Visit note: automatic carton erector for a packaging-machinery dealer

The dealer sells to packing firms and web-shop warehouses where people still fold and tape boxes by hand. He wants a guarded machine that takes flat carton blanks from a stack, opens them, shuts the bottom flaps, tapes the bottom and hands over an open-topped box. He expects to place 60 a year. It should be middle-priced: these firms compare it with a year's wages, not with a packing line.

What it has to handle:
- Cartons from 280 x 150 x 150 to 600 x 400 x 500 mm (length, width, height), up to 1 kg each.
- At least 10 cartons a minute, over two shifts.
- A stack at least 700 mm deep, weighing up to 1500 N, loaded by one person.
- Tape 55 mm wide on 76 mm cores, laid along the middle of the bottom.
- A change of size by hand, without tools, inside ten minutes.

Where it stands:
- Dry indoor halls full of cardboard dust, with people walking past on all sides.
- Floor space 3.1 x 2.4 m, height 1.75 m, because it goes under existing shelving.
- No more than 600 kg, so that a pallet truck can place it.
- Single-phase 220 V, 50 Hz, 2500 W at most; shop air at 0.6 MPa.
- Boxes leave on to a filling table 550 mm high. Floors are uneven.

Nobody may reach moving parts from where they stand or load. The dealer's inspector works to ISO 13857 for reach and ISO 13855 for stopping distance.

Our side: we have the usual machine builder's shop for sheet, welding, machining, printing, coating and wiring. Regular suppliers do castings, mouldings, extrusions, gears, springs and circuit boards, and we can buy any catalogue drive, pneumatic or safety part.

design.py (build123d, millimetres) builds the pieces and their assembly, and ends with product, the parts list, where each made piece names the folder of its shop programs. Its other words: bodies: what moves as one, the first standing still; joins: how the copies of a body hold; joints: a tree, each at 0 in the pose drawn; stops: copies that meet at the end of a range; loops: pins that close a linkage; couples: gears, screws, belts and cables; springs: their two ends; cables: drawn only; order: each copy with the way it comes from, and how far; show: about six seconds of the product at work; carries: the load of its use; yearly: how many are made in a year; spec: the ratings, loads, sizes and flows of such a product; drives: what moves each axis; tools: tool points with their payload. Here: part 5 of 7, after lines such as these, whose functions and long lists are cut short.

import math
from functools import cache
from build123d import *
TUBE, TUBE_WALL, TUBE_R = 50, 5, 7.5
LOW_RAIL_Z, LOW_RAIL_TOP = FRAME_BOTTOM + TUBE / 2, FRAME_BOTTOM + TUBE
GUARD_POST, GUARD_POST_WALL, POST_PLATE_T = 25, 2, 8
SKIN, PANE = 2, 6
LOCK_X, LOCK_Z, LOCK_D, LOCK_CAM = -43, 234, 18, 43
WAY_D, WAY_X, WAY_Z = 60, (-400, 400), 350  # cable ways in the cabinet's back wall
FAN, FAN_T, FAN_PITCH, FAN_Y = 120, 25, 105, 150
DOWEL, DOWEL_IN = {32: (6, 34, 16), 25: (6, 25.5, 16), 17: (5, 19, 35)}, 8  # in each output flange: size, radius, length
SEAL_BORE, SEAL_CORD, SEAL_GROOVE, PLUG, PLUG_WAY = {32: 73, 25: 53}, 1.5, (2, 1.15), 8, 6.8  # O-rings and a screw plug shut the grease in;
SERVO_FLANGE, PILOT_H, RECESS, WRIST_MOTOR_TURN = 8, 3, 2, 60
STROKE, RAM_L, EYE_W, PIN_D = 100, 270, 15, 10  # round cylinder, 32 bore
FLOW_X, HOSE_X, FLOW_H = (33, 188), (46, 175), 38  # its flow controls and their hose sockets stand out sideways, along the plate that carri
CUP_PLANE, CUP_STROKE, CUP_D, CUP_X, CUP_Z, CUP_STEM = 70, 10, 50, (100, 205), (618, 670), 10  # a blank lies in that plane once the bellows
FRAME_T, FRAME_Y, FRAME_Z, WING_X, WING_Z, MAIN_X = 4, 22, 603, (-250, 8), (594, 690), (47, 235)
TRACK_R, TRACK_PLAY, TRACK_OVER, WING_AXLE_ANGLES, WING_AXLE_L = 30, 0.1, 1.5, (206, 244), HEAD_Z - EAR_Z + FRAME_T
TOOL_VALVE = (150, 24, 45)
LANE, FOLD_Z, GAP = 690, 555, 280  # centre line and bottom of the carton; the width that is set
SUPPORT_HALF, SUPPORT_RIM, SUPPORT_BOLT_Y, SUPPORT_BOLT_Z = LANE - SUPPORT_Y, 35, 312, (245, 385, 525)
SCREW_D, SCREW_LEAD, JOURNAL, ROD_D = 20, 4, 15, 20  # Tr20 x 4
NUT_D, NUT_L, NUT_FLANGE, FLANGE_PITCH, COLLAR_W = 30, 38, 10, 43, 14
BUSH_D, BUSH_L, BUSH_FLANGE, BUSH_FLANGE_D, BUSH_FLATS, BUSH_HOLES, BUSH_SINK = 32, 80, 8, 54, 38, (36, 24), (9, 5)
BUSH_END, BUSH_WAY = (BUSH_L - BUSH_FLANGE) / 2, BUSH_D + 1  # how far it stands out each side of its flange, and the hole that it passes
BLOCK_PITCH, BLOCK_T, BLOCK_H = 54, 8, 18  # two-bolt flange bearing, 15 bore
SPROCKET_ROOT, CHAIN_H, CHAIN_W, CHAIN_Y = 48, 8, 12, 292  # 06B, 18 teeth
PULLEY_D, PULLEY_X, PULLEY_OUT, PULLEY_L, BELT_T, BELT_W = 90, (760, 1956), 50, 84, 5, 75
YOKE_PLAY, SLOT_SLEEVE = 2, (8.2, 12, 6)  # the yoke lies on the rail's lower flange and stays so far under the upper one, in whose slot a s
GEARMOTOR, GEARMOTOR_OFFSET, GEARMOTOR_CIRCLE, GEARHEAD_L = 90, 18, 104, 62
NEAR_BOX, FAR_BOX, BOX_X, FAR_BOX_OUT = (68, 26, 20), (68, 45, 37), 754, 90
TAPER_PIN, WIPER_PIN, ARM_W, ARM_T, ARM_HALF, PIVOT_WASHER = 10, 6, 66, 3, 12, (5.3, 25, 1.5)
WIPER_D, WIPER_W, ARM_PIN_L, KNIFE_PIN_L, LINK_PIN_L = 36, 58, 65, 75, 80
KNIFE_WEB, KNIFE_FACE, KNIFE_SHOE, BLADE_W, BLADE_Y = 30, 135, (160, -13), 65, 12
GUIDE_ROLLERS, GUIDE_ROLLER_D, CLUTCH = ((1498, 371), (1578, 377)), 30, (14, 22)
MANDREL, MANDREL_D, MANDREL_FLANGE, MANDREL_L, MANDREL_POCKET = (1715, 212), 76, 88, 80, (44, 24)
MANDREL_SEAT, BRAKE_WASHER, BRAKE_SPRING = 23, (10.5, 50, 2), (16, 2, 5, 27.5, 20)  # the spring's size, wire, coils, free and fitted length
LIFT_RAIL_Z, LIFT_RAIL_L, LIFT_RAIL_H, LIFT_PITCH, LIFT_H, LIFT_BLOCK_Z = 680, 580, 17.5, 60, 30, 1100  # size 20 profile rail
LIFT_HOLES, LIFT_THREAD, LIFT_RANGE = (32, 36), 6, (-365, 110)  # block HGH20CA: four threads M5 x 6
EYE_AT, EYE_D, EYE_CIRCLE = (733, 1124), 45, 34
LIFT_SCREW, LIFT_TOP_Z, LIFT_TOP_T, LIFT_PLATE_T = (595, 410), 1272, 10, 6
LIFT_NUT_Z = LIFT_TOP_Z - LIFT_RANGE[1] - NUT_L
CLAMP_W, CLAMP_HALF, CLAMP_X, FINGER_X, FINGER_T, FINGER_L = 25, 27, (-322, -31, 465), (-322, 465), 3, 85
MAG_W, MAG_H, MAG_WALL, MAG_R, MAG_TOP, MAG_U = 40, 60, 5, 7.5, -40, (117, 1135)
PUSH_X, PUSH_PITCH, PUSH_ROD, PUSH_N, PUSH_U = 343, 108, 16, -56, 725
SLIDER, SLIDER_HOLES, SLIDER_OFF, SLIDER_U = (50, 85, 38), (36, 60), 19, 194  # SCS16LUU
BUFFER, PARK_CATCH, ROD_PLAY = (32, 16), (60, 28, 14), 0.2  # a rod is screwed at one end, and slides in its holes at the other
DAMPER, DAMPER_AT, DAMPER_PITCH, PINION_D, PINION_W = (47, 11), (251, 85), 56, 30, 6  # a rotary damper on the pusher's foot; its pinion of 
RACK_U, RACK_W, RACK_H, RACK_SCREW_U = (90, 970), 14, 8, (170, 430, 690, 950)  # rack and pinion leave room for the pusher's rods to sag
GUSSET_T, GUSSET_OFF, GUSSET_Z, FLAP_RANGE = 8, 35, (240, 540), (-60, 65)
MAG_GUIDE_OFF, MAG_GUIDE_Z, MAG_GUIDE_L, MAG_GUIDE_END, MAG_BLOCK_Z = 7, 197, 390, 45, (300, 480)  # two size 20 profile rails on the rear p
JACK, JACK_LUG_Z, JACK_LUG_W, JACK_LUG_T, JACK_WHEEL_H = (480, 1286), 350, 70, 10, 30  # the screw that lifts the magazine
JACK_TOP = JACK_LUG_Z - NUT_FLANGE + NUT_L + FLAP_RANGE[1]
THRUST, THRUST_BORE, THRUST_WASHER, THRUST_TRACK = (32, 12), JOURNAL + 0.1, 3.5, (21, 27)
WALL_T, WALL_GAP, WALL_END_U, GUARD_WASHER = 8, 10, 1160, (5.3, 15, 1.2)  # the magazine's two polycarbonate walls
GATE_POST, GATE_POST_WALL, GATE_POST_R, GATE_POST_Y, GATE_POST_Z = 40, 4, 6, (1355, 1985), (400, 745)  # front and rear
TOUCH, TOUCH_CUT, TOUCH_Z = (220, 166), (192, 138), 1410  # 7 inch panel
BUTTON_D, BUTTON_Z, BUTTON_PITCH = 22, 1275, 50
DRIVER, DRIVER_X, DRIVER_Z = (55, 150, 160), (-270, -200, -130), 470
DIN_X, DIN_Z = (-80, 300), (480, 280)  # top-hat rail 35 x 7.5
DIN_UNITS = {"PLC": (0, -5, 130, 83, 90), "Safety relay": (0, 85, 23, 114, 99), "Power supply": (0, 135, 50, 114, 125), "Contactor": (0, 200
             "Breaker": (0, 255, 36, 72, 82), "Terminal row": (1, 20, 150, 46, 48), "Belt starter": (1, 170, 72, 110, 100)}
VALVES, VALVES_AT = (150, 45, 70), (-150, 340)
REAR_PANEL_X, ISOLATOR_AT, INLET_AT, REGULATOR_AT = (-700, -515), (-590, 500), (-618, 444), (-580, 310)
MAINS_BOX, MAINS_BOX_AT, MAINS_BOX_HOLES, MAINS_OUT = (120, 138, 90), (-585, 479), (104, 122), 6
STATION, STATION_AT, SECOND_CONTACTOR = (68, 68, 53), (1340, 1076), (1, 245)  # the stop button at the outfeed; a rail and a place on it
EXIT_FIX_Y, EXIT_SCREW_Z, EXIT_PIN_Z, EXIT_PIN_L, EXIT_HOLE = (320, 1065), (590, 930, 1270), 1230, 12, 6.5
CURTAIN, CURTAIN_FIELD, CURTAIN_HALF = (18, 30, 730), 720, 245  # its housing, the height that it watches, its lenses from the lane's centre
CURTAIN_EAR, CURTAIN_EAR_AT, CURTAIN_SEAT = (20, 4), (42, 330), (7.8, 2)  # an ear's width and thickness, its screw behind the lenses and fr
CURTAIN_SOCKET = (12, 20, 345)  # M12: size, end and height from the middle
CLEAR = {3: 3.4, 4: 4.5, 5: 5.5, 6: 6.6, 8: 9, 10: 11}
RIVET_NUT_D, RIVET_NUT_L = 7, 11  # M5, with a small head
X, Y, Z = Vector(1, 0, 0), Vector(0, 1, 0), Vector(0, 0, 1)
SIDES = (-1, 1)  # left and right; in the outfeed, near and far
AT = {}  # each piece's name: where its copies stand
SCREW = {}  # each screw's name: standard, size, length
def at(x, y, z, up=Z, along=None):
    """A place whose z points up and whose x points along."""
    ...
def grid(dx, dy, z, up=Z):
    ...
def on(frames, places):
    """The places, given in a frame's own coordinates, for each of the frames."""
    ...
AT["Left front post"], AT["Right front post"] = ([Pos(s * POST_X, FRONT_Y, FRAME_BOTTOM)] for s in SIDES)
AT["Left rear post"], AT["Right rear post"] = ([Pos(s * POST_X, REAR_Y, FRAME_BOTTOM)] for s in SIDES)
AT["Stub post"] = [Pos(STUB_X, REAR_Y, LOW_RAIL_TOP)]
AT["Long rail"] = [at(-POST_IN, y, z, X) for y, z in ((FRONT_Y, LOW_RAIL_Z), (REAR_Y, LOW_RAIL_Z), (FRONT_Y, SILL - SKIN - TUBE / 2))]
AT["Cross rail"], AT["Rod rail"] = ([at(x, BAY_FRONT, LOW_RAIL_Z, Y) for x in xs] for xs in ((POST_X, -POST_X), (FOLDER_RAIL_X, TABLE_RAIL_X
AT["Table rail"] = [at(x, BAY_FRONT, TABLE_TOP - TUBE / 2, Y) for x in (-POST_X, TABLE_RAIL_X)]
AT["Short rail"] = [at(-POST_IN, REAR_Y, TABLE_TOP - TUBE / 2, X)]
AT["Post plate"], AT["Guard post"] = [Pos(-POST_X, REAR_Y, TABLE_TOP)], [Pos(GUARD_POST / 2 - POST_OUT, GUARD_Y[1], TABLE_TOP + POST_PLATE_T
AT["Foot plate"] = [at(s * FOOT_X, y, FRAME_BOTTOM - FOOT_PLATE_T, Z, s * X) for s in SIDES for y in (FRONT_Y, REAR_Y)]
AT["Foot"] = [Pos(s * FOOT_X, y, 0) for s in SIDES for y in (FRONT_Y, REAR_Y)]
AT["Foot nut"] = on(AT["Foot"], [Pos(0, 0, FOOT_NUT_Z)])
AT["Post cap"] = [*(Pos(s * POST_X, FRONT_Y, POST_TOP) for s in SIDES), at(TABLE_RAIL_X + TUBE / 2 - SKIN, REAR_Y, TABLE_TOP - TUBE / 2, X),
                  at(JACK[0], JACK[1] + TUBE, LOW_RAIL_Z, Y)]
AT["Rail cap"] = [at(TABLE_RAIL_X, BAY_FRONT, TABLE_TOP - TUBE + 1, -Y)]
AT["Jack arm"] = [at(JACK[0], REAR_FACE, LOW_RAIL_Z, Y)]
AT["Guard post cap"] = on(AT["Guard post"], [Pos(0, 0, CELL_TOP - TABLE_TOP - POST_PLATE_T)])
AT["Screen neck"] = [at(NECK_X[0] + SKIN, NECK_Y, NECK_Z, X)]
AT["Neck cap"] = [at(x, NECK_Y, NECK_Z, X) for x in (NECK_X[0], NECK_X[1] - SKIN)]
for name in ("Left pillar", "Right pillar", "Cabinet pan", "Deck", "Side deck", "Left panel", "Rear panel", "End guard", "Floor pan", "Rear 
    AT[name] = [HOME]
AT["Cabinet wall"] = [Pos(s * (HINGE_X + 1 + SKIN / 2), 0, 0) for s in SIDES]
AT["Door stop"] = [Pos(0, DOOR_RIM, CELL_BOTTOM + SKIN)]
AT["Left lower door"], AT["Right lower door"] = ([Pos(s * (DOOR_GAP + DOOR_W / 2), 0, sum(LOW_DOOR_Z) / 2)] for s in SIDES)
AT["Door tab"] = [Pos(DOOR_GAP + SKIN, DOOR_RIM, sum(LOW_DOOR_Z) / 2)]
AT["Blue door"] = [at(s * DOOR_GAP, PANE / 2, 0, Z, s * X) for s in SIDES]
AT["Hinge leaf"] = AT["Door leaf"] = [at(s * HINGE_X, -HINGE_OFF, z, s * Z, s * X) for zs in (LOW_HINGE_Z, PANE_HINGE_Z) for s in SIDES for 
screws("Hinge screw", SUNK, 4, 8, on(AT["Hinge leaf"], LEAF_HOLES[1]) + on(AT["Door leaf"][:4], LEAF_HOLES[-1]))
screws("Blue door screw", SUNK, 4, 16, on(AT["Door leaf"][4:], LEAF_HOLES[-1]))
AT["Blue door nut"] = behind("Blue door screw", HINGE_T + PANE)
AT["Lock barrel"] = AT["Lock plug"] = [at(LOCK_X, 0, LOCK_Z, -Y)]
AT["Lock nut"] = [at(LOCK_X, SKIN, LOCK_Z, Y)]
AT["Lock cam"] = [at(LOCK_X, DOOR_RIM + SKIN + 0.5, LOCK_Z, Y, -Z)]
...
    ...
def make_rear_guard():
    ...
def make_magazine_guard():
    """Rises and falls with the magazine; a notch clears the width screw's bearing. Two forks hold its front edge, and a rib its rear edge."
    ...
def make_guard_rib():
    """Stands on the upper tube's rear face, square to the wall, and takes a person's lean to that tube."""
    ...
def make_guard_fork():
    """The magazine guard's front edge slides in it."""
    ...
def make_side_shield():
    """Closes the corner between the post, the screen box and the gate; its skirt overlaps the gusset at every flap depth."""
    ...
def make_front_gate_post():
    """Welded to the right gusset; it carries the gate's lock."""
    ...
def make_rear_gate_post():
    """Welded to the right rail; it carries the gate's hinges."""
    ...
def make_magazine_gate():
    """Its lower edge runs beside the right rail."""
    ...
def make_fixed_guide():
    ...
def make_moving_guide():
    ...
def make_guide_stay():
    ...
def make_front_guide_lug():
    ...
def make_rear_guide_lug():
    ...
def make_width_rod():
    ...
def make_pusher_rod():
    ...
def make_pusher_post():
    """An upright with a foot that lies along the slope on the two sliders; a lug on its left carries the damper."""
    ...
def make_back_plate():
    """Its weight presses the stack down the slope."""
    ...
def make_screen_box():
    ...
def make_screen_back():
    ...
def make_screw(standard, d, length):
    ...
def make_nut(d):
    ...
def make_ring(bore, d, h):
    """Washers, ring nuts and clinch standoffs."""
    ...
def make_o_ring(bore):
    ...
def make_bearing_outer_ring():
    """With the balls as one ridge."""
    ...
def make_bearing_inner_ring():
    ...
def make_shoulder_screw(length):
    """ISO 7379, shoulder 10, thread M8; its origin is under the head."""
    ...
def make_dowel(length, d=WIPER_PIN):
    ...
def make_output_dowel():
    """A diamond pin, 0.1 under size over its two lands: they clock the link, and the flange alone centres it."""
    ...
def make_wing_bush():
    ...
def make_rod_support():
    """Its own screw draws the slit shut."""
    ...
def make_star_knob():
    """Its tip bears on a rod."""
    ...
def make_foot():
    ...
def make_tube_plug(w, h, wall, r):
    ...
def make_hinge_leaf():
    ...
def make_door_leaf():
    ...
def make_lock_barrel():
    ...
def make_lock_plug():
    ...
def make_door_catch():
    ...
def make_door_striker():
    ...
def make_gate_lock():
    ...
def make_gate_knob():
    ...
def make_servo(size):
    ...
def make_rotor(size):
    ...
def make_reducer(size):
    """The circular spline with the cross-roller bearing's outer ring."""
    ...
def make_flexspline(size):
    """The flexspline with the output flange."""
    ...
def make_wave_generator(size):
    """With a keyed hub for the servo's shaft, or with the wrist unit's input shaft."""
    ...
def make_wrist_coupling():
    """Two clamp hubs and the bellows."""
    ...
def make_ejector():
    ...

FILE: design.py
@cache
def make_suction_cup():
    """Drawn free, on its stem."""
    lip = CUP_PLANE + CUP_STROKE - FRAME_Y - FRAME_T
    with BuildPart() as p:
        turned((4, -24), (7, -24), (7, -15), (CUP_STEM, -15), (CUP_STEM, 0), (20, 0), (20, lip - 30), (CUP_D - 4, lip - 20), (30, lip - 12), (CUP_D, lip),
               (CUP_D - 3, lip), (26, lip - 12), (CUP_D - 9, lip - 20), (16, lip - 28), (4, lip - 28))
    return p.part


@cache
def make_tool_valve():
    length, w, h = TOOL_VALVE
    with BuildPart() as p:
        block(-length / 2, length / 2, -w / 2, w / 2, 0, h)
        block(-length / 2 + 6, length / 2 - 6, -w / 2, 1.5 - w / 2, 8, h - 8, CUT)
        clearance("Tool valve", "Tool valve screw", counterbore=5)
    return p.part


@cache
def make_cylinder():
    """Round cylinder of 32 bore with a rear eye and two flow controls with knurled knobs; it lies along x from the eye."""
    with BuildPart() as p:
        with BuildSketch():
            outline((-12, -12, 11.9), (24, -12), (24, 12), (-12, 12, 11.9))
            circles(PIN_D + 0.1)
        extrude(amount=EYE_W / 2, both=True)
        lying = at(0, 0, 0, X)
        boss(36, 22, 200, lying)
        boss(22, 200, 216, lying)
        for x, socket_x in zip(FLOW_X, HOSE_X):
            boss(14, 0, FLOW_H, at(x, 0, 0, -Y))
            boss(8, FLOW_H, FLOW_H + 8, at(x, 0, 0, -Y))
            boss(11, FLOW_H - 17, FLOW_H, at(socket_x, 0, 0, -Y))
            boss(9, 0, abs(socket_x - x), at(min(x, socket_x), 11 - FLOW_H, 0, X))
        boss(32, 45, 75 + STROKE, lying, mode=CUT)
        boss(12.1, 75, 216, lying, mode=CUT)
    return p.part


@cache
def make_piston_rod():
    with BuildPart() as p:
        lying = at(0, 0, 0, X)
        boss(31.9, 45, 75, lying)
        boss(12, 75, RAM_L - 40, lying)
        boss(EYE_W - 0.5, RAM_L - 43, RAM_L - 10, lying)
        with BuildSketch():
            circles(28, (RAM_L, 0), mode=Mode.ADD)
            circles(PIN_D + 0.1, (RAM_L, 0))
        extrude(amount=EYE_W / 2, both=True)
    return p.part


def lead_screw(z0, t0, t1, z1):
    """Rolled Tr20 x 4 from t0 to t1, with journals of 15 out to z0 and z1; the thread is drawn plain."""
    first = ((JOURNAL - 1, z0), (JOURNAL, z0 + 0.5), (JOURNAL, t0)) if z0 < t0 else ()
    with BuildPart() as p:
        turned((0, z0), *first, (SCREW_D - 2, t0), (SCREW_D, t0 + 1), (SCREW_D, t1 - 1), (SCREW_D - 2, t1), (JOURNAL, t1), (JOURNAL, z1 - 0.5), (JOURNAL - 1, z1), (0, z1))
    return p.part


@cache
def make_gap_screw():
    thread = LANE - CHAIN_Y - 2 * CHAIN_W
    return lead_screw(-SUPPORT_HALF - BLOCK_H, -thread, thread, SUPPORT_HALF + BLOCK_H + 26)


@cache
def make_width_screw():
    thread = MAG_IN[1] - MAG_IN[0] + MAG_W - BLOCK_H
    return lead_screw(-BLOCK_H - 26, 0, thread, thread + BLOCK_H)


@cache
def make_lift_screw():
    low = LIFT_NUT_Z + LIFT_RANGE[0] - LIFT_PLATE_T - COLLAR_W - 3 - LIFT_TOP_Z
    return lead_screw(low, low, LIFT_TOP_T, LIFT_TOP_T + BLOCK_H + 28)


@cache
def make_jack_screw():
    """Its shoulder stands on the wheel's hub; the thread is drawn plain."""
    foot, start, top = -TUBE - BLOCK_H, THRUST[1] + JACK_WHEEL_H, JACK_TOP - LOW_RAIL_TOP
    with BuildPart() as p:
        turned((0, foot), (JOURNAL - 1, foot), (JOURNAL, foot + 0.5), (JOURNAL, start), (SCREW_D - 2, start), (SCREW_D, start + 1), (SCREW_D, top - 1), (SCREW_D - 2, top), (8, top), (8, top - 20), (0, top - 20))
    return p.part


@cache
def make_screw_nut():
    with BuildPart() as p:
        with BuildSketch():
            Circle(FLANGE_PITCH / 2 + 6)
            Rectangle(2 * FLANGE_PITCH, NUT_D + 2, mode=Mode.INTERSECT)
            circles(CLEAR[5], *((s * FLANGE_PITCH / 2, 0) for s in SIDES))
        extrude(amount=NUT_FLANGE)
        boss(NUT_D, 0, NUT_L)
        boss(ROD_D + 0.06, 0, NUT_L, mode=CUT)
    return p.part


@cache
def make_linear_bush():
    """Its flange, with four counterbored holes, stands in the middle of its length."""
    with BuildPart() as p:
        with BuildSketch():
            Circle(BUSH_FLANGE_D / 2)
            Rectangle(2 * BUSH_FLANGE_D, BUSH_FLATS, mode=Mode.INTERSECT)
        extrude(amount=BUSH_FLANGE)
        boss(BUSH_D, -BUSH_END, BUSH_L - BUSH_END)
        boss(ROD_D + 0.06, -BUSH_END, BUSH_L - BUSH_END, mode=CUT)
        boss(CLEAR[5], 0, BUSH_FLANGE, *grid(*BUSH_HOLES, 0), mode=CUT)
        boss(BUSH_SINK[0], -BUSH_SINK[1], 0, *grid(*BUSH_HOLES, BUSH_FLANGE), mode=CUT)
    return p.part


@cache
def make_thrust_bearing():
    """One washer of the jack's thrust bearing, with half the height of its balls as a ridge."""
    (d, h), (inner, outer) = THRUST, THRUST_TRACK
    with BuildPart() as p:
        turned((THRUST_BORE + 0.6, 0), (d - 0.6, 0), (d, 0.3), (d, THRUST_WASHER), (outer, THRUST_WASHER), (outer, h / 2), (inner, h / 2), (inner, THRUST_WASHER),
               (THRUST_BORE, THRUST_WASHER), (THRUST_BORE, 0.3))
    return p.part


@cache
def make_flange_bearing():
    with BuildPart() as p:
        with BuildSketch():
            lobe(22, 9, BLOCK_PITCH / 2)
            mirror(about=Plane.YZ)
            circles(CLEAR[5] + 0.5, *((s * BLOCK_PITCH / 2, 0) for s in SIDES))
        extrude(amount=BLOCK_T)
        turned((0, BLOCK_T), (42, BLOCK_T), (38, 15), (0, 15))
        turned((0, 0), (22.1, 0), (22.1, 3.9), (30.1, 3.9), (30.1, 11.1), (22.1, 11.1), (22.1, 15), (0, 15), mode=CUT)
    return p.part


@cache
def make_flange_bearing_ring():
    with BuildPart() as p:
        turned((JOURNAL, 0), (22, 0), (22, 4), (30, 4), (30, 11), (22, 11), (22, BLOCK_H), (JOURNAL, BLOCK_H))
    return p.part


@cache
def make_collar(bore, d):
    with BuildPart() as p:
        bush(d, bore, COLLAR_W)
        block(0, d / 2, -0.8, 0.8, 0, COLLAR_W, CUT)
    return p.part


@cache
def make_sprocket():
    """Drawn to its root circle."""
    with BuildPart() as p:
        turned((JOURNAL, 0), (SPROCKET_ROOT, 0), (SPROCKET_ROOT, CHAIN_W), (32, CHAIN_W), (32, 2 * CHAIN_W), (JOURNAL, 2 * CHAIN_W))
        boss(5, 0, 20, at(0, 0, CHAIN_W + 6, X), mode=CUT)
    return p.part


def band(length, d, t, z0, z1):
    with BuildPart() as p:
        with BuildSketch(level(z0)):
            slot((0, 0), (length, 0), d + 2 * t, Mode.ADD)
            slot((0, 0), (length, 0), d)
        extrude(amount=z1 - z0)
    return p.part


@cache
def make_chain():
    """Drawn as a band."""
    return band(CHAIN_RUN.length, SPROCKET_ROOT, CHAIN_H, 0, CHAIN_W)


@cache
def make_side_belt():
    return band(PULLEY_X[1] - PULLEY_X[0], PULLEY_D, BELT_T, -BELT_W / 2, BELT_W / 2)


def handwheel(d, h, *grip):
    with BuildPart() as p:
        turned((JOURNAL, 0), (32, 0), (32, 11), (d - 20, 13), (d, 13, 4), (d, h, 4), (d - 22, h, 3), (d - 26, 19), (32, 19), (32, h), (JOURNAL, h))
        if grip:
            add(Pos(d / 2 - 7, 0, h - 2) * hole_cutter(*grip))
        boss(5, 0, 20, at(0, 0, 6, X), mode=CUT)
    return p.part


@cache
def make_handwheel():
    return handwheel(86, 26, (10, 0), (10, 5), (15, 8), (17, 45), (13, 52))


@cache
def make_lift_handwheel():
    return handwheel(162, 30, (11, 0), (13, 12), (22, 36), (24, 58), (20, 70), (9, 73), (15, 84), (14, 94), (7, 101))


@cache
def make_jack_wheel():
    return handwheel(160, JACK_WHEEL_H)


@cache
def make_belt_motor():
    """Induction gear motor of 90 frame; its origin is the output shaft on the gearhead's face."""
    with BuildPart() as p:
        with BuildSketch():
            box(GEARMOTOR_OFFSET - GEARMOTOR / 2, GEARMOTOR_OFFSET + GEARMOTOR / 2, -GEARMOTOR / 2, GEARMOTOR / 2, 7)
        extrude(amount=-GEARHEAD_L)
        boss(GEARMOTOR - 2, -GEARHEAD_L - 125, -GEARHEAD_L, Pos(GEARMOTOR_OFFSET, 0))
        boss(34, 0, PILOT_H)
        turned((0, -30), (JOURNAL + 0.1, -30), (JOURNAL + 0.1, -20.1), (23, -20.1), (23, -9.9), (JOURNAL + 0.1, -9.9), (JOURNAL + 0.1, PILOT_H), (0, PILOT_H), mode=CUT)
        clearance("Belt motor", "Belt motor screw")
    return p.part


@cache
def make_belt_motor_shaft():
    with BuildPart() as p:
        turned((0, -29), (JOURNAL, -29), (JOURNAL, -20), (22, -20), (22, -10), (JOURNAL, -10), (JOURNAL, 37.5), (JOURNAL - 1, 38), (0, 38))
        block(0, JOURNAL / 2 + 2, -2.5, 2.5, 11, 36)
    return p.part


@cache
def make_junction_box(name, screw, size):
    with BuildPart() as p:
        with BuildSketch():
            RectangleRounded(size[0], size[1], 2)
        extrude(amount=size[2])
        clearance(name, screw, counterbore=8)
    return p.part


@cache
def make_wiper_roller():
    half = (ARM_W - 2 * ARM_T - 0.6) / 2
    with BuildPart() as p:
        turned((WIPER_PIN + 0.15, -half), (14, -half), (14, -WIPER_W / 2), (WIPER_D, -WIPER_W / 2, 2), (WIPER_D, WIPER_W / 2, 2), (14, WIPER_W / 2), (14, half), (WIPER_PIN + 0.15, half))
    return p.part


@cache
def make_knife_blade():
    """Slanted, with bevelled teeth."""
    with BuildPart() as p:
        with BuildSketch():
            outline((-7, BLADE_W / 2), (-7, -BLADE_W / 2), *((19 + 0.2 * k + 3 * (k % 2), 2.5 * k - BLADE_W / 2) for k in range(27)))
        extrude(amount=1)
        with BuildSketch(Plane((23, 0, 1), x_dir=Vector(2.5, -0.2, 0), z_dir=Vector(0.2, 2.5, 0))):
            outline((-3, 0), (2, 1), (6, 1), (6, 0))
        extrude(amount=40, both=True, mode=CUT)
        clearance("Knife blade", "Blade screw")
    return p.part


@cache
def make_profile_rail(name, length):
    with BuildPart() as p:
        with BuildSketch():
            half = ((10, 0), (10, 6), (7.5, 8.5), (7.5, 11), (10, 13.5), (10, LIFT_RAIL_H))
            outline(*half, *((-x, y) for x, y in half[::-1]))
        extrude(amount=length)
        clearance(name, f"{name} screw", counterbore=9)
    return p.part


@cache
def make_profile_block():
    with BuildPart() as p:
        with BuildSketch():
            box(-22, 22, 4.6, LIFT_H, 1)
            half = ((10.05, 0), (10.05, 6.03), (7.55, 8.53), (7.55, 10.97), (10.05, 13.47), (10.05, LIFT_RAIL_H + 0.05))
            outline(*half, *((-x, y) for x, y in half[::-1]), mode=CUT)
        extrude(amount=38.5, both=True)
        boss(5, -8, 0, *on(at(0, LIFT_H, 0, Y), grid(*LIFT_HOLES, 0)), mode=CUT)
    return p.part


@cache
def make_pusher_slider():
    w, length, h = SLIDER
    with BuildPart() as p:
        block(-w / 2, w / 2, -length / 2, length / 2, SLIDER_OFF - h, SLIDER_OFF)
        boss(PUSH_ROD + 0.06, -length, length, at(0, 0, 0, Y), mode=CUT)
        boss(5, -12, 0, *grid(*SLIDER_HOLES, SLIDER_OFF), mode=CUT)
    return p.part


@cache
def make_damper_case():
    """Lets the pusher run down at 80 a second at the most, hardly brakes its slow feed, and frees it on the way up."""
    with BuildPart() as p:
        with BuildSketch():
            slot((0, -DAMPER_PITCH / 2), (0, DAMPER_PITCH / 2), 14, Mode.ADD)
        extrude(amount=4)
        boss(DAMPER[0], 0, DAMPER[1])
        boss(6.04, 0, DAMPER[1] - 2, mode=CUT)
        clearance("Damper case", "Damper screw")
    return p.part


@cache
def make_damper_pinion():
    """Drawn at its pitch circle."""
    with BuildPart() as p:
        turned((0, -2 - PINION_W), (PINION_D, -2 - PINION_W), (PINION_D, -2), (6, -2), (6, DAMPER[1] - 2), (0, DAMPER[1] - 2))
    return p.part


@cache
def make_damper_rack():
    """Drawn at its pitch line."""
    with BuildPart() as p:
        block(-RACK_W, 0, *RACK_U, 0, RACK_H)
        clearance("Damper rack", "Damper screw", counterbore=4)
    return p.part


@cache
def make_carton_sensor():
    """Its lens, in the end of the barrel, looks across the lane; its lead leaves by the dome."""
    with BuildPart() as p:
        turned((0, -29), (14, -29), (14, -30), (18, -30), (18, 0), (EYE_D, 0), (EYE_D, 4), (22, 4), (20, 12), (0, 12))
        clearance("Carton sensor", "Carton sensor screw")
    return p.part


@cache
def make_light_curtain():
    """Emitter and receiver have like housings: the lenses look along y, the ears sit on standoffs, and each end has an M12 socket."""
    (w, depth, length), (ear_w, ear_t), (size, end, z) = CURTAIN, CURTAIN_EAR, CURTAIN_SOCKET
    with BuildPart() as p:
        with BuildSketch():
            box(-w / 2, w / 2, -depth, 0, 2)
        extrude(amount=length / 2, both=True)
        block(-5, 5, -0.5, 0, -CURTAIN_FIELD / 2, CURTAIN_FIELD / 2, CUT)
        for k in SIDES:
            with BuildSketch(side(-ear_t)):
                slot((-depth / 2, k * CURTAIN_EAR_AT[1]), (-CURTAIN_EAR_AT[0], k * CURTAIN_EAR_AT[1]), ear_w, Mode.ADD)
            extrude(amount=ear_t + CURTAIN_SEAT[1])
            boss(size, 0, end, at(0, -depth / 2, k * z, -X))
        boss(CURTAIN_SEAT[0], -CURTAIN_SEAT[1], 0, *CURTAIN_EARS, mode=CUT)
        clearance("Light curtain", "Plate screw")
    return p.part


@cache
def make_blank_switch():
    """Its whisker feels the first blank."""
    with BuildPart() as p:
        block(-19, 19, -CLAMP_HALF, 0, -FINGER_T, 0)
        block(-19, 19, -8, 18, -13, 0)
        boss(5, -53, -13, Pos(0, 4))
        clearance("Blank switch", "Finger screw")
    return p.part


@cache
def make_touch_screen():
    with BuildPart() as p:
        with BuildSketch():
            RectangleRounded(*TOUCH, 6)
        extrude(amount=9)
        block(-TOUCH_CUT[0] / 2, TOUCH_CUT[0] / 2, -TOUCH_CUT[1] / 2, TOUCH_CUT[1] / 2, -34, 0)
        block(-77, 77, -43, 43, 8, 9, CUT)
        boss(4, 0, 7.5, *grid(TOUCH[0] - 14, TOUCH[1] - 14, 0), mode=CUT)
    return p.part


@cache
def make_panel_unit(back, *head, bore=0):
    """Buttons, isolator and gland for a hole of 22."""
    with BuildPart() as p:
        turned((bore, -back), (BUTTON_D - 2, -back), (BUTTON_D - 2, -14), (BUTTON_D, -14), (BUTTON_D, 0), *head, (bore, head[-1][1]))
    return p.part


@cache
def make_stop_station():
    w, depth, h = STATION
    with BuildPart() as p:
        with BuildSketch():
            RectangleRounded(w, depth, 5)
        extrude(amount=h)
        turned((0, h), (30, h), (30, h + 12), (22, h + 12), (22, h + 20), (40, h + 20), (40, h + 28), (28, h + 33), (0, h + 33))
        clearance("Stop station", "Station screw", counterbore=h)
    return p.part


@cache
def make_mains_box():
    """Shuts the isolator's terminals, the supply's cores and the earth stud in, against the rear panel."""
    w, h, depth = MAINS_BOX
    outlet = Pos(ISOLATOR_AT[0] + MAINS_OUT - MAINS_BOX_AT[0], ISOLATOR_AT[1] - MAINS_BOX_AT[1])
    with BuildPart() as p:
        with BuildSketch():
            RectangleRounded(w, h, 6)
        extrude(amount=depth)
        block(3 - w / 2, w / 2 - 3, 3 - h / 2, h / 2 - 3, 0, depth - 3, CUT)
        boss(12, 0, depth, *grid(*MAINS_BOX_HOLES, 0))
        boss(4, 0, 14, *grid(*MAINS_BOX_HOLES, 0), mode=CUT)
        boss(22, depth, depth + 20, outlet)
        boss(10, depth - 3, depth + 20, outlet, mode=CUT)
    return p.part


@cache
def make_screen_terminals():
    with BuildPart() as p:
        block(-13, 13, -19, 19, 0, 22)
        boss(3, 0, 8, *grid(14, 26, 0), mode=CUT)
    return p.part


@cache
def make_air_regulator():
    """Filter, regulator, gauge and dump valve; ports G3/8."""
    with BuildPart() as p:
        block(-40, 40, 0, 42, 0, 56)
        boss(42, 0, 85, at(0, 0, 30, -Y))
        boss(34, 0, 42, at(0, 42, 30, Y))
        boss(40, 56, 72, Pos(0, 21))
        block(-56, 56, 9, 33, 0, 3)
        clearance("Air regulator", "Regulator screw")
    return p.part


@cache
def make_valve_bank():
    w, depth, h = VALVES
    with BuildPart() as p:
        block(-w / 2, w / 2, -h / 2, h / 2, 0, 20)
        for k in range(5):  # four valves with their coils, and the take-off block
            block(23 * k - 56, 23 * k - 36, -h / 2, h / 2 + (30 if k < 4 else 0), 20, depth)
        for x in (-23, 23):  # the major folders' regulators, each with its locked knob
            block(x - 10, x + 10, -h / 2 - 28, -h / 2, 20, depth)
            boss(16, 0, 14, at(x, -h / 2 - 28, 32, -Y))
        clearance("Valve bank", "Valve bank screw")
    return p.part


@cache
def make_servo_driver():
    w, depth, h = DRIVER
    with BuildPart() as p:
        block(-w / 2, w / 2, -h / 2 - 14, h / 2 + 14, 0, 4)
        block(-w / 2, w / 2, -h / 2, h / 2, 0, depth)
        block(-22, -8, -70, 20, depth, depth + 10)  # keyed plugs: mains and motor, brake supply, encoder, bus, safe torque off
        block(6, 20, -76, -66, depth, depth + 8)
        block(6, 20, -60, -20, depth, depth + 8)
        block(6, 20, 0, 40, depth, depth + 8)
        block(6, 20, 46, 72, depth, depth + 8)
        clearance("Servo driver", "Driver screw")
    return p.part


@cache
def make_din_rail():
    """Top-hat rail 35 x 7.5, EN 60715."""
    half = ((13.5, 0), (13.5, 6.5), (17.5, 6.5), (17.5, 7.5), (12.5, 7.5), (12.5, 1))
    with BuildPart() as p:
        with BuildSketch(side(0)):
            outline(*half, *((-y, z) for y, z in half[::-1]))
        extrude(amount=(DIN_X[1] - DIN_X[0]) / 2, both=True)
        clearance("DIN rail", "DIN rail screw")
    return p.part


@cache
def make_din_unit(name):
    w, depth, h = DIN_UNITS[name][2:]
    half = ((17.5, 7.5), (17.5, 6.5), (15, 6.5), (15, 3), (h / 2, 3), (h / 2, 0.7 * depth), (h / 2 - 14, 0.7 * depth), (h / 2 - 14, depth))
    with BuildPart() as p:
        with BuildSketch(side(0)):
            outline(*half, *((-y, z) for y, z in half[::-1]))
        extrude(amount=w / 2, both=True)
    return p.part


@cache
def make_cabinet_fan():
    with BuildPart() as p:
        with BuildSketch():
            RectangleRounded(FAN, FAN, 6)
            circles(FAN - 6)
            Circle(22)
            with PolarLocations(36, 7):
                Rectangle(44, 14, rotation=20)
        extrude(amount=FAN_T)
        clearance("Cabinet fan", "Fan screw")
    return p.part


@cache
def make_grommet():
    with BuildPart() as p:
        turned((WAY_D - 6, -2), (WAY_D + 2, -2), (WAY_D + 2, 0), (WAY_D, 0), (WAY_D, SKIN), (WAY_D + 8, SKIN), (WAY_D + 8, SKIN + 3), (WAY_D - 6, SKIN + 3))
    return p.part


@cache
def make_cable_bush(d):
    with BuildPart() as p:
        turned((d - 4, -8), (d - 1, -8), (d, -7), (d, 0), (d + 3, 0), (d + 3, 1.5), (d - 4, 1.5))
    return p.part

def fitted(name):
    """All screws of that name, in their places."""
    return [place * make_screw(*SCREW[name]) for place in AT[name]]


if __name__ == "__main__":
    assembly = Compound(children=[
        AT["Left front post"][0] * make_left_front_post(),  # Left front post-1
        AT["Right front post"][0] * make_right_front_post(),  # Right front post-1
        AT["Left rear post"][0] * make_left_rear_post(),  # Left rear post-1
        AT["Right rear post"][0] * make_right_rear_post(),  # Right rear post-1
        AT["Stub post"][0] * make_stub_post(),  # Stub post-1
        *[place * make_long_rail() for place in AT["Long rail"]],  # Long rail
        *[place * make_cross_rail() for place in AT["Cross rail"]],  # Cross rail
        *[place * make_rod_rail() for place in AT["Rod rail"]],  # Rod rail
        *[place * make_table_rail() for place in AT["Table rail"]],  # Table rail
        AT["Short rail"][0] * make_short_rail(),  # Short rail-1
        AT["Guard post"][0] * make_guard_post(),  # Guard post-1
        AT["Post plate"][0] * make_post_plate(),  # Post plate-1
        *[place * make_rail_pad() for place in AT["Rail pad"]],  # Rail pad
        *[place * make_foot_plate() for place in AT["Foot plate"]],  # Foot plate
        *[place * make_foot() for place in AT["Foot"]],  # Foot
        *[place * make_nut(20) for place in AT["Foot nut"]],  # Foot nut
        *[place * make_post_cap() for place in AT["Post cap"]],  # Post cap
        AT["Rail cap"][0] * make_rail_cap(),  # Rail cap-1
        AT["Jack arm"][0] * make_jack_arm(),  # Jack arm-1
        AT["Guard post cap"][0] * make_tube_plug(GUARD_POST, GUARD_POST, GUARD_POST_WALL, 2 * GUARD_POST_WALL),  # Guard post cap-1
        AT["Screen neck"][0] * make_screen_neck(),  # Screen neck-1
        *[place * make_neck_cap() for place in AT["Neck cap"]],  # Neck cap
        AT["Left pillar"][0] * make_left_pillar(),  # Left pillar-1
        AT["Right pillar"][0] * make_right_pillar(),  # Right pillar-1
        AT["Cabinet pan"][0] * make_cabinet_pan(),  # Cabinet pan-1
        AT["Deck"][0] * make_deck(),  # Deck-1
        AT["Side deck"][0] * make_side_deck(),  # Side deck-1
        AT["Left panel"][0] * make_left_panel(),  # Left panel-1
        AT["Rear panel"][0] * make_rear_panel(),  # Rear panel-1
        AT["End guard"][0] * make_end_guard(),  # End guard-1
        AT["Floor pan"][0] * make_floor_pan(),  # Floor pan-1
        AT["Rear skirt"][0] * make_rear_skirt(),  # Rear skirt-1
        *[place * make_cabinet_wall() for place in AT["Cabinet wall"]],  # Cabinet wall
        AT["Door stop"][0] * make_door_stop(),  # Door stop-1
        AT["Left lower door"][0] * make_left_lower_door(),  # Left lower door-1
        AT["Right lower door"][0] * make_right_lower_door(),  # Right lower door-1
        AT["Door tab"][0] * make_door_tab(),  # Door tab-1
        *[place * make_blue_door() for place in AT["Blue door"]],  # Blue door
        *[place * make_hinge_leaf() for place in AT["Hinge leaf"]],  # Hinge leaf
        *[place * make_door_leaf() for place in AT["Door leaf"]],  # Door leaf
        *fitted("Hinge screw"),  # Hinge screw
        *fitted("Blue door screw"),  # Blue door screw
        *[place * make_nut(4) for place in AT["Blue door nut"]],  # Blue door nut
        AT["Lock barrel"][0] * make_lock_barrel(),  # Lock barrel-1
        AT["Lock plug"][0] * make_lock_plug(),  # Lock plug-1
        AT["Lock nut"][0] * make_ring(LOCK_D, 26, 4),  # Lock nut-1
        AT["Lock cam"][0] * make_lock_cam(),  # Lock cam-1
        *fitted("Lock screw"),  # Lock screw
        *[place * make_door_striker() for place in AT["Door striker"]],  # Door striker
        *fitted("Striker screw"),  # Striker screw
        AT["Door catch"][0] * make_door_catch(),  # Door catch-1
        *fitted("Catch screw"),  # Catch screw
        *fitted("Guard screw"),  # Guard screw
        *fitted("Panel screw"),  # Panel screw
        AT["Shoulder reducer"][0] * make_reducer(32),  # Shoulder reducer-1
        AT["Shoulder flexspline"][0] * make_flexspline(32),  # Shoulder flexspline-1
        AT["Shoulder servo"][0] * make_servo(32),  # Shoulder servo-1
        AT["Shoulder rotor"][0] * make_rotor(32),  # Shoulder rotor-1
        AT["Shoulder wave generator"][0] * make_wave_generator(32),  # Shoulder wave generator-1
        *fitted("Shoulder servo screw"),  # Shoulder servo screw
        AT["Elbow reducer"][0] * make_reducer(25),  # Elbow reducer-1
        AT["Elbow flexspline"][0] * make_flexspline(25),  # Elbow flexspline-1
        AT["Elbow servo"][0] * make_servo(25),  # Elbow servo-1
        AT["Elbow rotor"][0] * make_rotor(25),  # Elbow rotor-1
        AT["Elbow wave generator"][0] * make_wave_generator(25),  # Elbow wave generator-1
        *fitted("Elbow servo screw"),  # Elbow servo screw
        AT["Wrist reducer"][0] * make_reducer(17),  # Wrist reducer-1
        AT["Wrist flexspline"][0] * make_flexspline(17),  # Wrist flexspline-1
        AT["Wrist servo"][0] * make_servo(17),  # Wrist servo-1
        AT["Wrist rotor"][0] * make_rotor(17),  # Wrist rotor-1
        AT["Wrist wave generator"][0] * make_wave_generator(17),  # Wrist wave generator-1
        *fitted("Wrist servo screw"),  # Wrist servo screw
        AT["Wrist coupling"][0] * make_wrist_coupling(),  # Wrist coupling-1
        *fitted("Wave set screw"),  # Wave set screw
        *fitted("Grease plug"),  # Grease plug
        *[place * make_o_ring(SEAL_BORE[32]) for place in AT["Shoulder seal"]],  # Shoulder seal
        *[place * make_o_ring(SEAL_BORE[25]) for place in AT["Elbow seal"]],  # Elbow seal
        *[place * make_output_dowel() for place in AT["Output dowel"]],  # Output dowel
        AT["Tool dowel"][0] * make_dowel(DOWEL[17][2], DOWEL[17][0]),  # Tool dowel-1
        AT["Shoulder plate"][0] * make_shoulder_plate(),  # Shoulder plate-1
        *fitted("Shoulder bolt"),  # Shoulder bolt
        *[place * make_threaded_boss() for place in AT["Threaded boss"]],  # Threaded boss
        *fitted("Shoulder reducer screw"),  # Shoulder reducer screw
        AT["Upper arm"][0] * make_upper_arm(),  # Upper arm-1
        AT["Upper arm cover"][0] * make_upper_arm_cover(),  # Upper arm cover-1
        *fitted("Upper arm screw"),  # Upper arm screw
        *fitted("Upper cover screw"),  # Upper cover screw
        AT["Elbow adapter"][0] * make_elbow_adapter(),  # Elbow adapter-1
        AT["Wrist bell"][0] * make_wrist_bell(),  # Wrist bell-1
        *fitted("Elbow reducer screw"),  # Elbow reducer screw
        AT["Forearm"][0] * make_forearm(),  # Forearm-1
        AT["Forearm cover"][0] * make_forearm_cover(),  # Forearm cover-1
        *fitted("Forearm screw"),  # Forearm screw
        *fitted("Forearm cover screw"),  # Forearm cover screw
        *fitted("Wrist reducer screw"),  # Wrist reducer screw
        AT["Ejector bar"][0] * make_ejector_bar(),  # Ejector bar-1
        AT["Ejector stem"][0] * make_ejector_stem(),  # Ejector stem-1
        *[place * make_ejector() for place in AT["Ejector"]],  # Ejector
        *fitted("Ejector bar screw"),  # Ejector bar screw
        AT["Wrist spacer"][0] * make_wrist_spacer(),  # Wrist spacer-1
        AT["Tool head"][0] * make_tool_head(),  # Tool head-1
        *fitted("Tool screw"),  # Tool screw
        AT["Main cup frame"][0] * make_main_cup_frame(),  # Main cup frame-1
        AT["Wing plate"][0] * make_wing_plate(),  # Wing plate-1
        AT["Wing knuckle"][0] * make_wing_knuckle(),  # Wing knuckle-1
        AT["Wing lever"][0] * make_wing_lever(),  # Wing lever-1
        *[place * make_wing_bush() for place in AT["Wing bush"]],  # Wing bush
        *fitted("Knuckle screw"),  # Knuckle screw
        *fitted("Cup frame screw"),  # Cup frame screw
        *[place * make_suction_cup() for place in AT["Suction cup"]],  # Suction cup
        *[place * make_nut(10) for place in AT["Cup nut"]],  # Cup nut
        AT["Tool valve"][0] * make_tool_valve(),  # Tool valve-1
        *fitted("Tool valve screw"),  # Tool valve screw
        *[place * make_swing_hub() for place in AT["Swing hub"]],  # Swing hub
        *[place * make_shoulder_screw(WING_AXLE_L) for place in AT["Wing axle"]],  # Wing axle
        *[place * make_folder_axle() for place in AT["Folder axle"]],  # Folder axle
        *[place * make_hub_spacer() for place in AT["Hub spacer"]],  # Hub spacer
        *[place * make_swing_lever() for place in AT["Swing lever"]],  # Swing lever
        *fitted("Lever screw"),  # Lever screw
        *fitted("Paddle screw"),  # Paddle screw
        *[place * make_ring(8.4, 21, 3) for place in AT["Axle washer"]],  # Axle washer
        AT["Rear paddle"][0] * make_rear_paddle(),  # Rear paddle-1
        AT["Front paddle"][0] * make_front_paddle(),  # Front paddle-1
        *[place * make_folder_cheek() for place in AT["Folder cheek"]],  # Folder cheek
        *[place * make_cheek_tie() for place in AT["Cheek tie"]],  # Cheek tie
        *fitted("Cheek screw"),  # Cheek screw
        *fitted("Tie screw"),  # Tie screw
        AT["Tongue"][0] * make_tongue(),  # Tongue-1
        *[place * make_slide_cheek() for place in AT["Slide cheek"]],  # Slide cheek
        *[place * make_folder_slide() for place in AT["Folder slide"]],  # Folder slide
        *fitted("Folder slide screw"),  # Folder slide screw
        *[place * make_star_knob() for place in AT["Folder knob"]],  # Folder knob
        *[place * make_folder_rod() for place in AT["Folder rod"]],  # Folder rod
        *[place * make_rod_support() for place in AT["Rod support"]],  # Rod support
        *fitted("Rod support screw"),  # Rod support screw
        AT["Near support plate"][0] * make_near_support_plate(),  # Near support plate-1
        AT["Far support plate"][0] * make_far_support_plate(),  # Far support plate-1
        *fitted("Support bolt"),  # Support bolt
        AT["End plate"][0] * make_end_plate(),  # End plate-1
        AT["Near tape box side"][0] * make_near_tape_box_side(),  # Near tape box side-1
        AT["Far tape box side"][0] * make_far_tape_box_side(),  # Far tape box side-1
        AT["Bed plate"][0] * make_bed_plate(),  # Bed plate-1
        *fitted("End plate screw"),  # End plate screw
        *[place * make_gap_screw() for place in AT["Gap screw"]],  # Gap screw
        *[place * make_gap_rod() for place in AT["Gap rod"]],  # Gap rod
        *fitted("Gap rod screw"),  # Gap rod screw
        *[place * make_screw_nut() for place in AT["Gap nut"]],  # Gap nut
        *[place * make_sprocket() for place in AT["Sprocket"]],  # Sprocket
        AT["Chain"][0] * make_chain(),  # Chain-1
        AT["Chain tensioner"][0] * make_chain_tensioner(),  # Chain tensioner-1
        *fitted("Tensioner screw"),  # Tensioner screw
        *[place * make_carrier() for place in AT["Carrier"]],  # Carrier
        *[place * make_cylinder_bracket() for place in AT["Cylinder bracket"]],  # Cylinder bracket
        *[place * make_rail_bracket() for place in AT["Rail bracket"]],  # Rail bracket
        *fitted("Bracket screw"),  # Bracket screw
        AT["Near belt rail"][0] * make_near_belt_rail(),  # Near belt rail-1
        AT["Far belt rail"][0] * make_far_belt_rail(),  # Far belt rail-1
        *fitted("Rail screw"),  # Rail screw
        *[place * make_belt_motor() for place in AT["Belt motor"]],  # Belt motor
        *[place * make_belt_motor_shaft() for place in AT["Belt motor shaft"]],  # Belt motor shaft
        *fitted("Belt motor screw"),  # Belt motor screw
        *[place * make_drive_pulley() for place in AT["Drive pulley"]],  # Drive pulley
        *[place * make_pulley_stub() for place in AT["Pulley stub"]],  # Pulley stub
        *fitted("Stub screw"),  # Stub screw
        *[place * make_idler_pulley() for place in AT["Idler pulley"]],  # Idler pulley
        *[place * make_idler_axle() for place in AT["Idler axle"]],  # Idler axle
        *fitted("Idler screw"),  # Idler screw
        *[place * make_idler_spacer() for place in AT["Idler spacer"]],  # Idler spacer
        *[place * make_idler_yoke() for place in AT["Idler yoke"]],  # Idler yoke
        *[place * make_nip_filler() for place in AT["Nip filler"]],  # Nip filler
        *fitted("Filler screw"),  # Filler screw
        *[place * make_ring(*SLOT_SLEEVE) for place in AT["Slot sleeve"]],  # Slot sleeve
        *[place * make_rail_end() for place in AT["Rail end"]],  # Rail end
        *fitted("Take-up screw"),  # Take-up screw
        *[place * make_side_belt() for place in AT["Side belt"]],  # Side belt
        *[place * make_belt_stay() for place in AT["Belt stay"]],  # Belt stay
        *fitted("Belt stay screw"),  # Belt stay screw
        *[place * make_wear_strip() for place in AT["Wear strip"]],  # Wear strip
        *fitted("Wear strip screw"),  # Wear strip screw
        AT["Sensor junction box"][0] * make_junction_box("Sensor junction box", "Near box screw", NEAR_BOX),  # Sensor junction box-1
        AT["Motor junction box"][0] * make_junction_box("Motor junction box", "Far box screw", FAR_BOX),  # Motor junction box-1
        *fitted("Near box screw"),  # Near box screw
        *fitted("Far box screw"),  # Far box screw
        *[place * make_major_shaft() for place in AT["Major shaft"]],  # Major shaft
        *[place * make_major_lever() for place in AT["Major lever"]],  # Major lever
        *fitted("Major lever screw"),  # Major lever screw
        *[place * make_major_paddle() for place in AT["Major paddle"]],  # Major paddle
        *fitted("Major paddle screw"),  # Major paddle screw
        *[place * make_flap_guide() for place in AT["Flap guide"]],  # Flap guide
        *[place * make_flap_plough() for place in AT["Flap plough"]],  # Flap plough
        *fitted("Plough screw"),  # Plough screw
        *[place * make_pin_spacer() for place in AT["Pin spacer"]],  # Pin spacer
        *[place * make_cylinder() for place in AT["Cylinder"]],  # Cylinder
        *[place * make_piston_rod() for place in AT["Piston rod"]],  # Piston rod
        *[place * make_shoulder_screw(EYE_W + 1) for place in AT["Anchor pin"]],  # Anchor pin
        *fitted("Spacer screw"),  # Spacer screw
        *fitted("Long spacer screw"),  # Long spacer screw
        *[place * make_shoulder_screw(EYE_W + 1) for place in AT["Rod pin"]],  # Rod pin
        *[place * make_bearing_outer_ring() for place in AT["Bearing outer ring"]],  # Bearing outer ring
        *[place * make_bearing_inner_ring() for place in AT["Bearing inner ring"]],  # Bearing inner ring
        *[place * make_sleeve() for place in AT["Sleeve"]],  # Sleeve
        *[place * make_short_sleeve() for place in AT["Short sleeve"]],  # Short sleeve
        *fitted("Tape box screw"),  # Tape box screw
        AT["Near taper plate"][0] * make_near_taper_plate(),  # Near taper plate-1
        AT["Far taper plate"][0] * make_far_taper_plate(),  # Far taper plate-1
        *[place * make_taper_spacer() for place in AT["Taper spacer"]],  # Taper spacer
        *fitted("Taper hanger screw"),  # Taper hanger screw
        *[place * make_taper_pin() for place in AT["Taper pin"]],  # Taper pin
        *[place * make_clutch_pin() for place in AT["Clutch pin"]],  # Clutch pin
        *fitted("Taper pin screw"),  # Taper pin screw
        *[place * make_ring(*PIVOT_WASHER) for place in AT["Pivot washer"]],  # Pivot washer
        *fitted("Pivot screw"),  # Pivot screw
        *[place * make_arm_ring() for place in AT["Arm ring"]],  # Arm ring
        *[place * make_knife_ring() for place in AT["Knife ring"]],  # Knife ring
        *[place * make_link_ring() for place in AT["Link ring"]],  # Link ring
        *[place * make_wiper_bush() for place in AT["Wiper bush"]],  # Wiper bush
        AT["Knife bush"][0] * make_knife_bush(),  # Knife bush-1
        *[place * make_keeper_roller() for place in AT["Keeper roller"]],  # Keeper roller
        *[place * make_wiper_arm() for place in AT["Wiper arm"]],  # Wiper arm
        AT["Knife arm"][0] * make_knife_arm(),  # Knife arm-1
        AT["Blade guard"][0] * make_blade_guard(),  # Blade guard-1
        AT["Knife pin"][0] * make_dowel(KNIFE_PIN_L),  # Knife pin-1
        *[place * make_wiper_roller() for place in AT["Wiper roller"]],  # Wiper roller
        *[place * make_dowel(ARM_PIN_L) for place in AT["Arm pin"]],  # Arm pin
        *[place * make_dowel(LINK_PIN_L) for place in AT["Link pin"]],  # Link pin
        AT["Wiper link"][0] * make_wiper_link(),  # Wiper link-1
        AT["Knife blade"][0] * make_knife_blade(),  # Knife blade-1
        *fitted("Blade screw"),  # Blade screw
        *[place * make_guide_roller() for place in AT["Guide roller"]],  # Guide roller
        AT["Tension roller"][0] * make_tension_roller(),  # Tension roller-1
        *[place * make_ring(TAPER_PIN + 0.04, *CLUTCH) for place in AT["Roller clutch"]],  # Roller clutch
        AT["Wiper spring"][0] * make_wiper_spring(),  # Wiper spring-1
        AT["Knife spring"][0] * make_knife_spring(),  # Knife spring-1
        AT["Guard spring"][0] * make_guard_spring(),  # Guard spring-1
        AT["Roll arm"][0] * make_roll_arm(),  # Roll arm-1
        *fitted("Roll arm screw"),  # Roll arm screw
        AT["Tape mandrel"][0] * make_tape_mandrel(),  # Tape mandrel-1
        AT["Mandrel pin"][0] * make_shoulder_screw(MANDREL_L),  # Mandrel pin-1
        AT["Mandrel nut"][0] * make_nut(8),  # Mandrel nut-1
        AT["Brake washer"][0] * make_ring(*BRAKE_WASHER),  # Brake washer-1
        AT["Brake spring"][0] * make_brake_spring(),  # Brake spring-1
        *[place * make_ring(10.5, 20, 2) for place in AT["Spring seat"]],  # Spring seat
        *[place * make_core_spring() for place in AT["Core spring"]],  # Core spring
        *fitted("Core spring screw"),  # Core spring screw
        AT["Roll guide"][0] * make_roll_guide(),  # Roll guide-1
        *fitted("Roll guide screw"),  # Roll guide screw
        *[place * make_profile_rail("Lift rail", LIFT_RAIL_L) for place in AT["Lift rail"]],  # Lift rail
        *[place * make_profile_block() for place in AT["Lift block"]],  # Lift block
        *fitted("Lift rail screw"),  # Lift rail screw
        *fitted("Lift block screw"),  # Lift block screw
        *fitted("Riser screw"),  # Riser screw
        AT["Near overhead arm"][0] * make_near_overhead_arm(),  # Near overhead arm-1
        AT["Far overhead arm"][0] * make_far_overhead_arm(),  # Far overhead arm-1
        AT["Nut bracket"][0] * make_nut_bracket(),  # Nut bracket-1
        AT["Bar riser"][0] * make_bar_riser(),  # Bar riser-1
        *[place * make_cross_bar() for place in AT["Cross bar"]],  # Cross bar
        *fitted("Cross bar screw"),  # Cross bar screw
        *fitted("Floating screw"),  # Floating screw
        AT["Hold-down plate"][0] * make_hold_down_plate(),  # Hold-down plate-1
        *fitted("Hold-down screw"),  # Hold-down screw
        AT["Carton sensor"][0] * make_carton_sensor(),  # Carton sensor-1
        *fitted("Carton sensor screw"),  # Carton sensor screw
        AT["Screw bracket"][0] * make_screw_bracket(),  # Screw bracket-1
        AT["Lift screw"][0] * make_lift_screw(),  # Lift screw-1
        AT["Lift nut"][0] * make_screw_nut(),  # Lift nut-1
        AT["Lift handwheel"][0] * make_lift_handwheel(),  # Lift handwheel-1
        AT["Finger bar"][0] * make_finger_bar(),  # Finger bar-1
        *fitted("Finger bar screw"),  # Finger bar screw
        *[place * make_bar_clamp() for place in AT["Bar clamp"]],  # Bar clamp
        *fitted("Clamp screw"),  # Clamp screw
        *[place * make_blank_finger() for place in AT["Blank finger"]],  # Blank finger
        AT["Blank switch"][0] * make_blank_switch(),  # Blank switch-1
        *fitted("Finger screw"),  # Finger screw
        AT["Exit guard"][0] * make_exit_guard(),  # Exit guard-1
        *[place * make_dowel(EXIT_PIN_L) for place in AT["Exit guard pin"]],  # Exit guard pin
        *[place * make_lane_shield() for place in AT["Lane shield"]],  # Lane shield
        *[place * make_light_curtain() for place in AT["Light curtain"]],  # Light curtain
        AT["Left magazine rail"][0] * make_left_magazine_rail(),  # Left magazine rail-1
        AT["Middle magazine rail"][0] * make_middle_magazine_rail(),  # Middle magazine rail-1
        AT["Right magazine rail"][0] * make_right_magazine_rail(),  # Right magazine rail-1
        AT["Lower magazine tube"][0] * make_lower_magazine_tube(),  # Lower magazine tube-1
        AT["Upper magazine tube"][0] * make_upper_magazine_tube(),  # Upper magazine tube-1
        *[place * make_tube_plug(MAG_W, MAG_H, MAG_WALL, MAG_R) for place in AT["Magazine plug"]],  # Magazine plug
        *[place * make_magazine_gusset() for place in AT["Magazine gusset"]],  # Magazine gusset
        *fitted("Magazine bolt"),  # Magazine bolt
        *[place * make_profile_rail("Magazine guide", MAG_GUIDE_L) for place in AT["Magazine guide"]],  # Magazine guide
        *[place * make_profile_block() for place in AT["Magazine block"]],  # Magazine block
        *fitted("Magazine guide screw"),  # Magazine guide screw
        AT["Jack lug"][0] * make_jack_lug(),  # Jack lug-1
        AT["Jack nut"][0] * make_screw_nut(),  # Jack nut-1
        *[place * make_thrust_bearing() for place in AT["Thrust bearing"]],  # Thrust bearing
        AT["Jack screw"][0] * make_jack_screw(),  # Jack screw-1
        AT["Jack wheel"][0] * make_jack_wheel(),  # Jack wheel-1
        AT["Jack collar"][0] * make_collar(SCREW_D, 32),  # Jack collar-1
        AT["Jack washer"][0] * make_ring(8.4, 24, 2),  # Jack washer-1
        *fitted("Jack end screw"),  # Jack end screw
        AT["Fixed guide"][0] * make_fixed_guide(),  # Fixed guide-1
        AT["Moving guide"][0] * make_moving_guide(),  # Moving guide-1
        *[place * make_guide_stay() for place in AT["Guide stay"]],  # Guide stay
        AT["Front guide lug"][0] * make_front_guide_lug(),  # Front guide lug-1
        AT["Rear guide lug"][0] * make_rear_guide_lug(),  # Rear guide lug-1
        *[place * make_width_rod() for place in AT["Width rod"]],  # Width rod
        *fitted("Width rod screw"),  # Width rod screw
        AT["Width screw"][0] * make_width_screw(),  # Width screw-1
        AT["Width nut"][0] * make_screw_nut(),  # Width nut-1
        *[place * make_pusher_rod() for place in AT["Pusher rod"]],  # Pusher rod
        *fitted("Pusher rod screw"),  # Pusher rod screw
        *[place * make_pusher_slider() for place in AT["Pusher slider"]],  # Pusher slider
        *fitted("Slider screw"),  # Slider screw
        *[place * make_ring(PUSH_ROD - 0.5, *BUFFER) for place in AT["Pusher stop"]],  # Pusher stop
        AT["Park catch"][0] * make_junction_box("Park catch", "Park catch screw", PARK_CATCH),  # Park catch-1
        *fitted("Park catch screw"),  # Park catch screw
        AT["Pusher post"][0] * make_pusher_post(),  # Pusher post-1
        AT["Pusher brake"][0] * make_star_knob(),  # Pusher brake-1
        AT["Damper case"][0] * make_damper_case(),  # Damper case-1
        AT["Damper pinion"][0] * make_damper_pinion(),  # Damper pinion-1
        *fitted("Damper screw"),  # Damper screw
        AT["Damper rack"][0] * make_damper_rack(),  # Damper rack-1
        AT["Back plate"][0] * make_back_plate(),  # Back plate-1
        AT["Rear guard"][0] * make_rear_guard(),  # Rear guard-1
        AT["Magazine guard"][0] * make_magazine_guard(),  # Magazine guard-1
        *[place * make_ring(5.3, 12, GUSSET_T) for place in AT["Guard spacer"]],  # Guard spacer
        *fitted("Gusset screw"),  # Gusset screw
        *fitted("Side guard screw"),  # Side guard screw
        *[place * make_guard_fork() for place in AT["Guard fork"]],  # Guard fork
        AT["Guard rib"][0] * make_guard_rib(),  # Guard rib-1
        *fitted("Rib screw"),  # Rib screw
        *[place * make_ring(*GUARD_WASHER) for place in AT["Guard washer"]],  # Guard washer
        AT["Side shield"][0] * make_side_shield(),  # Side shield-1
        *fitted("Shield screw"),  # Shield screw
        AT["Front gate post"][0] * make_front_gate_post(),  # Front gate post-1
        AT["Rear gate post"][0] * make_rear_gate_post(),  # Rear gate post-1
        *[place * make_tube_plug(GATE_POST, GATE_POST, GATE_POST_WALL, GATE_POST_R) for place in AT["Gate post cap"]],  # Gate post cap
        AT["Magazine gate"][0] * make_magazine_gate(),  # Magazine gate-1
        *fitted("Gate screw"),  # Gate screw
        *[place * make_nut(4) for place in AT["Gate nut"]],  # Gate nut
        AT["Gate lock"][0] * make_gate_lock(),  # Gate lock-1
        *fitted("Gate lock screw"),  # Gate lock screw
        AT["Gate knob"][0] * make_gate_knob(),  # Gate knob-1
        *fitted("Gate knob screw"),  # Gate knob screw
        *fitted("Fork screw"),  # Fork screw
        *[place * make_flange_bearing() for place in AT["Flange bearing"]],  # Flange bearing
        *[place * make_flange_bearing_ring() for place in AT["Flange bearing ring"]],  # Flange bearing ring
        *fitted("Flange bearing screw"),  # Flange bearing screw
        *[place * make_linear_bush() for place in AT["Linear bush"]],  # Linear bush
        *fitted("Bush screw"),  # Bush screw
        *fitted("Nut screw"),  # Nut screw
        *[place * make_collar(ROD_D, 36) for place in AT["Stop collar"]],  # Stop collar
        *[place * make_handwheel() for place in AT["Handwheel"]],  # Handwheel
        *fitted("Hub set screw"),  # Hub set screw
        *fitted("Pulley set screw"),  # Pulley set screw
        AT["Screen box"][0] * make_screen_box(),  # Screen box-1
        AT["Screen back"][0] * make_screen_back(),  # Screen back-1
        *fitted("Neck screw"),  # Neck screw
        *fitted("Screen back screw"),  # Screen back screw
        AT["Touch screen"][0] * make_touch_screen(),  # Touch screen-1
        *fitted("Touch screen screw"),  # Touch screen screw
        AT["Stop button"][0] * make_panel_unit(45, (30, 0), (30, 12), (22, 12), (22, 20), (40, 20), (40, 28), (28, 33)),  # Stop button-1
        *[place * make_panel_unit(45, (29, 0), (29, 9), (22, 9), (22, 12)) for place in AT["Push button"]],  # Push button

        AT["Isolator"][0] * make_panel_unit(50, (64, 0), (64, 10), (44, 12), (40, 32)),  # Isolator-1
        AT["Cable gland"][0] * make_panel_unit(15, (30, 0), (30, 6), (27, 6), (27, 22), (16, 28), bore=11),  # Cable gland-1
        *[place * make_ring(BUTTON_D, 30, 6) for place in AT["Ring nut"]],  # Ring nut
        AT["Stop station"][0] * make_stop_station(),  # Stop station-1
        *fitted("Station screw"),  # Station screw
        AT["Mains box"][0] * make_mains_box(),  # Mains box-1
        *fitted("Mains box screw"),  # Mains box screw
        AT["Screen terminals"][0] * make_screen_terminals(),  # Screen terminals-1
        *fitted("Terminal screw"),  # Terminal screw
        AT["Air regulator"][0] * make_air_regulator(),  # Air regulator-1
        *fitted("Regulator screw"),  # Regulator screw
        AT["Valve bank"][0] * make_valve_bank(),  # Valve bank-1
        *fitted("Valve bank screw"),  # Valve bank screw
        *[place * make_ring(5, RIVET_NUT_D, RIVET_NUT_L) for place in AT["Rivet nut"]],  # Rivet nut
